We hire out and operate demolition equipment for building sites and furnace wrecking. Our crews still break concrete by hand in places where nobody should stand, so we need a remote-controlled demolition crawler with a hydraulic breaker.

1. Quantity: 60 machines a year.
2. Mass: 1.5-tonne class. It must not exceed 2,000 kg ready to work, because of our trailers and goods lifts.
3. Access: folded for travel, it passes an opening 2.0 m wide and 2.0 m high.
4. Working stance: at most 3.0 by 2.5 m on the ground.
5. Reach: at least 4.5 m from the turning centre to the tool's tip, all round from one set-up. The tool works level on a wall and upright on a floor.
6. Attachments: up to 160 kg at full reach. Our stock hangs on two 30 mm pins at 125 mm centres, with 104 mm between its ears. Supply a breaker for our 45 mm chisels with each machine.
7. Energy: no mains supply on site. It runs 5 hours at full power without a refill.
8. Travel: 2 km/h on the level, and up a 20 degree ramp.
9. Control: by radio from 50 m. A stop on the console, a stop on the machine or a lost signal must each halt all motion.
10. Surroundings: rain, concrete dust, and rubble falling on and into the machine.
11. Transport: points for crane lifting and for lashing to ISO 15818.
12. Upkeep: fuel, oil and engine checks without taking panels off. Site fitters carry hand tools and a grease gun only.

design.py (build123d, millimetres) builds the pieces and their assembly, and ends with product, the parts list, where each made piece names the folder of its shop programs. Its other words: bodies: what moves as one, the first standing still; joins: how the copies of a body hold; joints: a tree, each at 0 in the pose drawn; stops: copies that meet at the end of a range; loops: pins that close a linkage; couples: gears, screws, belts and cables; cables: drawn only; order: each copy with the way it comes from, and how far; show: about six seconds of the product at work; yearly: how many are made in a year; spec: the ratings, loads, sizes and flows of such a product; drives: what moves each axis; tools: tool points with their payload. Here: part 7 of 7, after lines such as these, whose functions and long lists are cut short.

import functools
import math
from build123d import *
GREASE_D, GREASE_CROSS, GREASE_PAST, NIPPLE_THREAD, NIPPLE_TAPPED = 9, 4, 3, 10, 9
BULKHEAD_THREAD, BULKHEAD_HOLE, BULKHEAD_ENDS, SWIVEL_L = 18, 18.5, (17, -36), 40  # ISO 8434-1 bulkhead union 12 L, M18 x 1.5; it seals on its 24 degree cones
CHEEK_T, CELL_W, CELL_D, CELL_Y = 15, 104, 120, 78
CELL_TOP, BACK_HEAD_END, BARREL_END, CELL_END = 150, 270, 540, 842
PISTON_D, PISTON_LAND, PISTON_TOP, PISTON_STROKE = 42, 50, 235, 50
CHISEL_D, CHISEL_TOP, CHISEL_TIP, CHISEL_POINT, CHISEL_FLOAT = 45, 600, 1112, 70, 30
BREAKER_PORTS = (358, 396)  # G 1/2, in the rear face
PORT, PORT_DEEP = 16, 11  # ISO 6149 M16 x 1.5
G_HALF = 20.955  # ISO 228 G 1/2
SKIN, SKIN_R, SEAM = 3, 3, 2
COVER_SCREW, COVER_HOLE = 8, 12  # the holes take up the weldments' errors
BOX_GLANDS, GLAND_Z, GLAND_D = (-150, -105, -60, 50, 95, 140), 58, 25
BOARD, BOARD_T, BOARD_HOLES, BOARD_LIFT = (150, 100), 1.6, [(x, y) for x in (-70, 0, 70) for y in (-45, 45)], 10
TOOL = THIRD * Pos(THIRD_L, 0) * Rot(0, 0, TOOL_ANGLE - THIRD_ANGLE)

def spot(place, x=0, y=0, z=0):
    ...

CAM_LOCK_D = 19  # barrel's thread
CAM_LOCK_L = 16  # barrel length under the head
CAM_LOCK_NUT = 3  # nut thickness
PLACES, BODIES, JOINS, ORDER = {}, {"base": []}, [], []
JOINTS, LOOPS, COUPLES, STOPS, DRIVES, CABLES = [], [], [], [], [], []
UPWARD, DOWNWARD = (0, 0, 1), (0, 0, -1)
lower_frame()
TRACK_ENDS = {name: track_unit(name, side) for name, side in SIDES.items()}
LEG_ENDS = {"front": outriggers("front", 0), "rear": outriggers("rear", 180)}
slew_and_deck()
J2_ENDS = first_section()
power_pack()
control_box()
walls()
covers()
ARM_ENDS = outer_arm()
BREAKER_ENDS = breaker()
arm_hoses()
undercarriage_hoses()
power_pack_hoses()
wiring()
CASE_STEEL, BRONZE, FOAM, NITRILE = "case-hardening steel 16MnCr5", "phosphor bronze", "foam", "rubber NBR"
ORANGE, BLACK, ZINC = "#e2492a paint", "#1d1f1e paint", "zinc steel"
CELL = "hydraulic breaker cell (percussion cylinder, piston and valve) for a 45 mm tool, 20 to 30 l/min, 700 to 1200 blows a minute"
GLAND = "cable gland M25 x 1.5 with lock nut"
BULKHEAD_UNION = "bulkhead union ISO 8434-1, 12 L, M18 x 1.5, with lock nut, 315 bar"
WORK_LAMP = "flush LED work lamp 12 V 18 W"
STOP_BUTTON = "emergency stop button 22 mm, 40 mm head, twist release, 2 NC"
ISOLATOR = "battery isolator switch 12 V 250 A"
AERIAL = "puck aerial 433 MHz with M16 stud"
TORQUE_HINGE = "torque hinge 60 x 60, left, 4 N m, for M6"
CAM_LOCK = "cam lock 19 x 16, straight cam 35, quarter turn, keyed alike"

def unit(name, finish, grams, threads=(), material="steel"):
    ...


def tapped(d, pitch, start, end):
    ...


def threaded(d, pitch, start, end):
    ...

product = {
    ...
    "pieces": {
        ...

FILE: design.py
        "Gland nut": unit(GLAND, "black plastic", 3, [tapped(GLAND_D, 1.5, (0, 0, 0), (0, 0, 5))], material="PA6"),
        "Board spacer": unit("hexagon standoff M3 x 10, male and female", "brass", 2, [threaded(3, 0.5, (0, 0, 0), (0, 0, -5)), tapped(3, 0.5, (0, 0, BOARD_LIFT), (0, 0, BOARD_LIFT - 7))], material="brass"),
        "Work lamp housing": unit(WORK_LAMP, "#2c2c2c paint", 300, material="aluminium"),
        "Work lamp lens": unit(WORK_LAMP, "#d5d5d0 plastic", 20, material="PC"),
        "Stop button body": unit(STOP_BUTTON, "black plastic", 14, [threaded(22, 1.5, (0, 0, -0.5), (0, 0, -13))], material="PA6"),
        "Stop button head": unit(STOP_BUTTON, "red plastic", 14, material="PA6"),
        "Stop button nut": unit(STOP_BUTTON, "grey plastic", 4, [tapped(22, 1.5, (0, 0, -8), (0, 0, -2))], material="PA6"),
        "Stop button contacts": unit(STOP_BUTTON, "grey plastic", 28, material="PA6"),
        "Battery isolator": unit(ISOLATOR, "black plastic", 150, [threaded(22, 1.5, (0, 0, -SKIN), (0, 0, 14))], material="PA6"),
        "Isolator nut": unit(ISOLATOR, "zinc steel", 10, [tapped(22, 1.5, (0, 0, 0), (0, 0, 6))]),
        "Aerial": unit(AERIAL, "black plastic", 60, [threaded(16, 1.5, (0, 0, 0), (0, 0, -14))], material="ASA"),
        "Aerial nut": unit(AERIAL, "zinc steel", 7, [tapped(16, 1.5, (0, 0, 0), (0, 0, 5))]),
        "Hinge fixed leaf": unit(TORQUE_HINGE, ORANGE, 115, material="zinc"),
        "Hinge moving leaf": unit(TORQUE_HINGE, ORANGE, 75, material="zinc"),
        "Latch barrel": unit(CAM_LOCK, "chrome", 19, [threaded(CAM_LOCK_D, 1, (0, 0, 0), (0, 0, -CAM_LOCK_L))], material="zinc"),
        "Latch plug": unit(CAM_LOCK, "chrome", 14, material="zinc"),
        "Latch cam": unit(CAM_LOCK, ZINC, 12),
        "Latch nut": unit(CAM_LOCK, ZINC, 3, [tapped(CAM_LOCK_D, 1, (0, 0, 0), (0, 0, CAM_LOCK_NUT))]),
        "Back head": unit(CELL, ORANGE, 8300),
        "Breaker barrel": unit(CELL, ORANGE, 20500, [tapped(G_HALF, 1.814, (x, -CELL_D / 2, 0), (x, 14 - CELL_D / 2, 0)) for x in BREAKER_PORTS]),
        "Front head": unit(CELL, ORANGE, 22500),
        "Thrust bush": unit(CELL, "steel", 700),
        "Tool bush": unit(CELL, "steel", 360),
        "Tie rod": unit(CELL, ORANGE, 800),
        "Breaker piston": unit(CELL, "steel", 4100),
        "Keeper plug": unit(CELL, "black rubber", 3, material=NITRILE),
        "Head plug": unit(CELL, "black rubber", 1, material=NITRILE),
        "Hose end": unit("crimped hose end with adapter M16 x 1.5, straight, 280 bar", "zinc steel", 120, [threaded(PORT, 1.5, (0, 0, 0), (0, 0, 1 - PORT_DEEP))]),
        "Bulkhead union": unit(BULKHEAD_UNION, "zinc steel", 85, [threaded(BULKHEAD_THREAD, 1.5, (0, 0, start), (0, 0, end)) for start, end in zip((6, 0), BULKHEAD_ENDS)]),
        "Bulkhead nut": unit(BULKHEAD_UNION, "zinc steel", 11, [tapped(BULKHEAD_THREAD, 1.5, (0, 0, 0), (0, 0, 6))]),
        "Swivel hose end": unit("crimped hose end with 24 degree cone, O-ring and swivel nut, 12 L, M18 x 1.5, straight, 315 bar", "zinc steel", 95, [tapped(BULKHEAD_THREAD, 1.5, (0, 0, -8), (0, 0, 0))]),
        "Hose elbow": unit("crimped hose end with swivel adapter M16 x 1.5, 90 degrees, 280 bar", "zinc steel", 140, [threaded(PORT, 1.5, (0, 0, 0), (0, 0, 1 - PORT_DEEP))]),
        "Tall hose elbow": unit("crimped hose end with swivel adapter M16 x 1.5, 90 degrees, drop 60, 280 bar", "zinc steel", 160, [threaded(PORT, 1.5, (0, 0, 0), (0, 0, 1 - PORT_DEEP))]),
        "Long hose elbow": unit("crimped hose end with swivel adapter M16 x 1.5, 90 degrees, drop 74, 280 bar", "zinc steel", 170, [threaded(PORT, 1.5, (0, 0, 0), (0, 0, 1 - PORT_DEEP))]),
        "Extra long hose elbow": unit("crimped hose end with swivel adapter M16 x 1.5, 90 degrees, drop 102, 280 bar", "zinc steel", 190, [threaded(PORT, 1.5, (0, 0, 0), (0, 0, 1 - PORT_DEEP))]),
        "Breaker hose end": unit("crimped hose end with adapter G 1/2, straight, 275 bar", "zinc steel", 180, [threaded(G_HALF, 1.814, (0, 0, 0), (0, 0, 1 - PORT_DEEP))]),
        "Grease nipple": unit("grease nipple M10x1, DIN 71412 A, straight", "zinc steel", 6, [threaded(NIPPLE_THREAD, 1, (0, 0, 0), (0, 0, -5.5))]),
        "Circlip": unit("shaft circlip DIN 471 30 x 1.5, groove 28.6 x 1.6", "blackened spring steel", 3, material="spring steel"),
        "Flag screw": {"bought": "ISO4017 M8x16", "finish": ORANGE},
        "Main flag screw": {"bought": "ISO4017 M10x20", "finish": ORANGE},
        "Black bolt M16x30": {"bought": "ISO4017 M16x30", "finish": BLACK},
        "Black bolt M10x16": {"bought": "ISO4017 M10x16", "finish": BLACK},
        "Black bolt M8x16": {"bought": "ISO4017 M8x16", "finish": BLACK},
        "Black bolt M8x12": {"bought": "ISO4017 M8x12", "finish": BLACK},
        "Bolt M10x25": {"bought": "ISO4017 M10x25"},
        "Bolt M16x55": {"bought": "ISO4017 M16x55"},
        "Cross bolt": {"bought": "ISO4017 M20x160", "finish": ORANGE},
        "Cap screw M3x6": {"bought": "ISO4762 M3x6", "finish": "blackened steel"},
        "Cap screw M4x8": {"bought": "ISO4762 M4x8", "finish": "blackened steel"},
        "Cap screw M6x12": {"bought": "ISO4762 M6x12", "finish": "blackened steel"},
        "Cap screw M6x16": {"bought": "ISO4762 M6x16", "finish": "blackened steel"},
        "Cap screw M8x20": {"bought": "ISO4762 M8x20", "finish": "blackened steel"},
        "Cap screw M10x16": {"bought": "ISO4762 M10x16", "finish": "blackened steel"},
        "Cap screw M10x20": {"bought": "ISO4762 M10x20", "finish": "blackened steel"},
        "Cap screw M10x25": {"bought": "ISO4762 M10x25", "finish": "blackened steel"},
        "Cap screw M10x35": {"bought": "ISO4762 M10x35", "finish": "blackened steel"},
        "Cap screw M12x30": {"bought": "ISO4762 M12x30", "finish": "blackened steel"},
        "Cap screw M12x40": {"bought": "ISO4762 M12x40", "finish": "blackened steel"},
        "Cap screw M12x70": {"bought": "ISO4762 M12x70", "finish": "blackened steel"},
        "Cap screw M12x90": {"bought": "ISO4762 M12x90", "finish": "blackened steel"},
        "Cover screw": unit("flanged button head screw ISO 7380-2 M8 x 12", "blackened steel", 9, [threaded(COVER_SCREW, 1.25, (0, 0, 0), (0, 0, -12))]),
        "Door screw": unit("flanged button head screw ISO 7380-2 M8 x 12", ORANGE, 9, [threaded(COVER_SCREW, 1.25, (0, 0, 0), (0, 0, -12))]),
        "Hatch screw": {"bought": "ISO10642 M6x20", "finish": ORANGE},
        "Lamp screw": {"bought": "ISO7380 M4x10", "finish": "blackened steel"},
        "Set screw": {"bought": "ISO4026 M8x25", "finish": "blackened steel"},
        "Lock nut M6": {"bought": "ISO7040 M6"},
        "Lock nut M10": {"bought": "ISO7040 M10"},
        "Lock nut M16": {"bought": "ISO7040 M16"},
        "Lock nut M20": {"bought": "ISO7040 M20"},
        "Clinch nut M4": {"bought": "CLINCH M4"},
        "Clinch nut M6": {"bought": "CLINCH M6"},
        "Lid stop": unit("plain washer ISO 8738, 8 x 15 x 2", "zinc steel", 2),
        "Cross nut": {"bought": "ISO7040 M20", "finish": ORANGE},
        "Tool nut": {"bought": "ISO7040 M24", "finish": "#55504a paint"},
        "Stop pin": unit("slotted spring pin ISO 8752 8 x 50, heavy duty, 42.76 kN", "oiled spring steel", 11, material="spring steel"),
    },
    "bodies": BODIES,
    "joins": JOINS,
    "joints": JOINTS,
    "stops": STOPS,
    "loops": LOOPS,
    "couples": COUPLES,
    "drives": DRIVES,
    "tools": [{"on": "Front head-1", "at": spot(TOOL, CHISEL_TIP, CELL_Y), "payload_kg": 160}],  # the rating is that of the whole tool, which takes the breaker's place
    "cables": CABLES,
    "order": ORDER,
    "show": [
        {"move": {"rear right leg": 55, "right track": 180, "left track": 180}, "seconds": 0.8},
        {"move": {"rear right leg": 0, "right track": 360, "left track": 360}, "seconds": 0.8},
        {"move": {"J2": 10, "J3": 25, "J4": 30, "J5": 20}, "seconds": 1.2},
        {"move": {"slew": 40, "J2": -30, "J3": 40, "J4": 55, "J5": -50}, "seconds": 1.4},
        {"move": {"slew": 0, "J2": 0, "J3": 0, "J4": 0, "J5": 0}, "seconds": 1.6},
        *[{"move": {"blow": PISTON_STROKE * up, "chisel": -CHISEL_FLOAT * up}, "seconds": 0.12} for _ in range(5) for up in (1, 0)],
    ],
    "spec": {
        "grams": 1595000,
        "volts": 12,
        "loads": [{"on": "Front head-1", "newtons": 5500, "way": UPWARD, "at": spot(TOOL, CELL_END, CELL_Y)}],  # the feed at which the front feet lift
    },
}
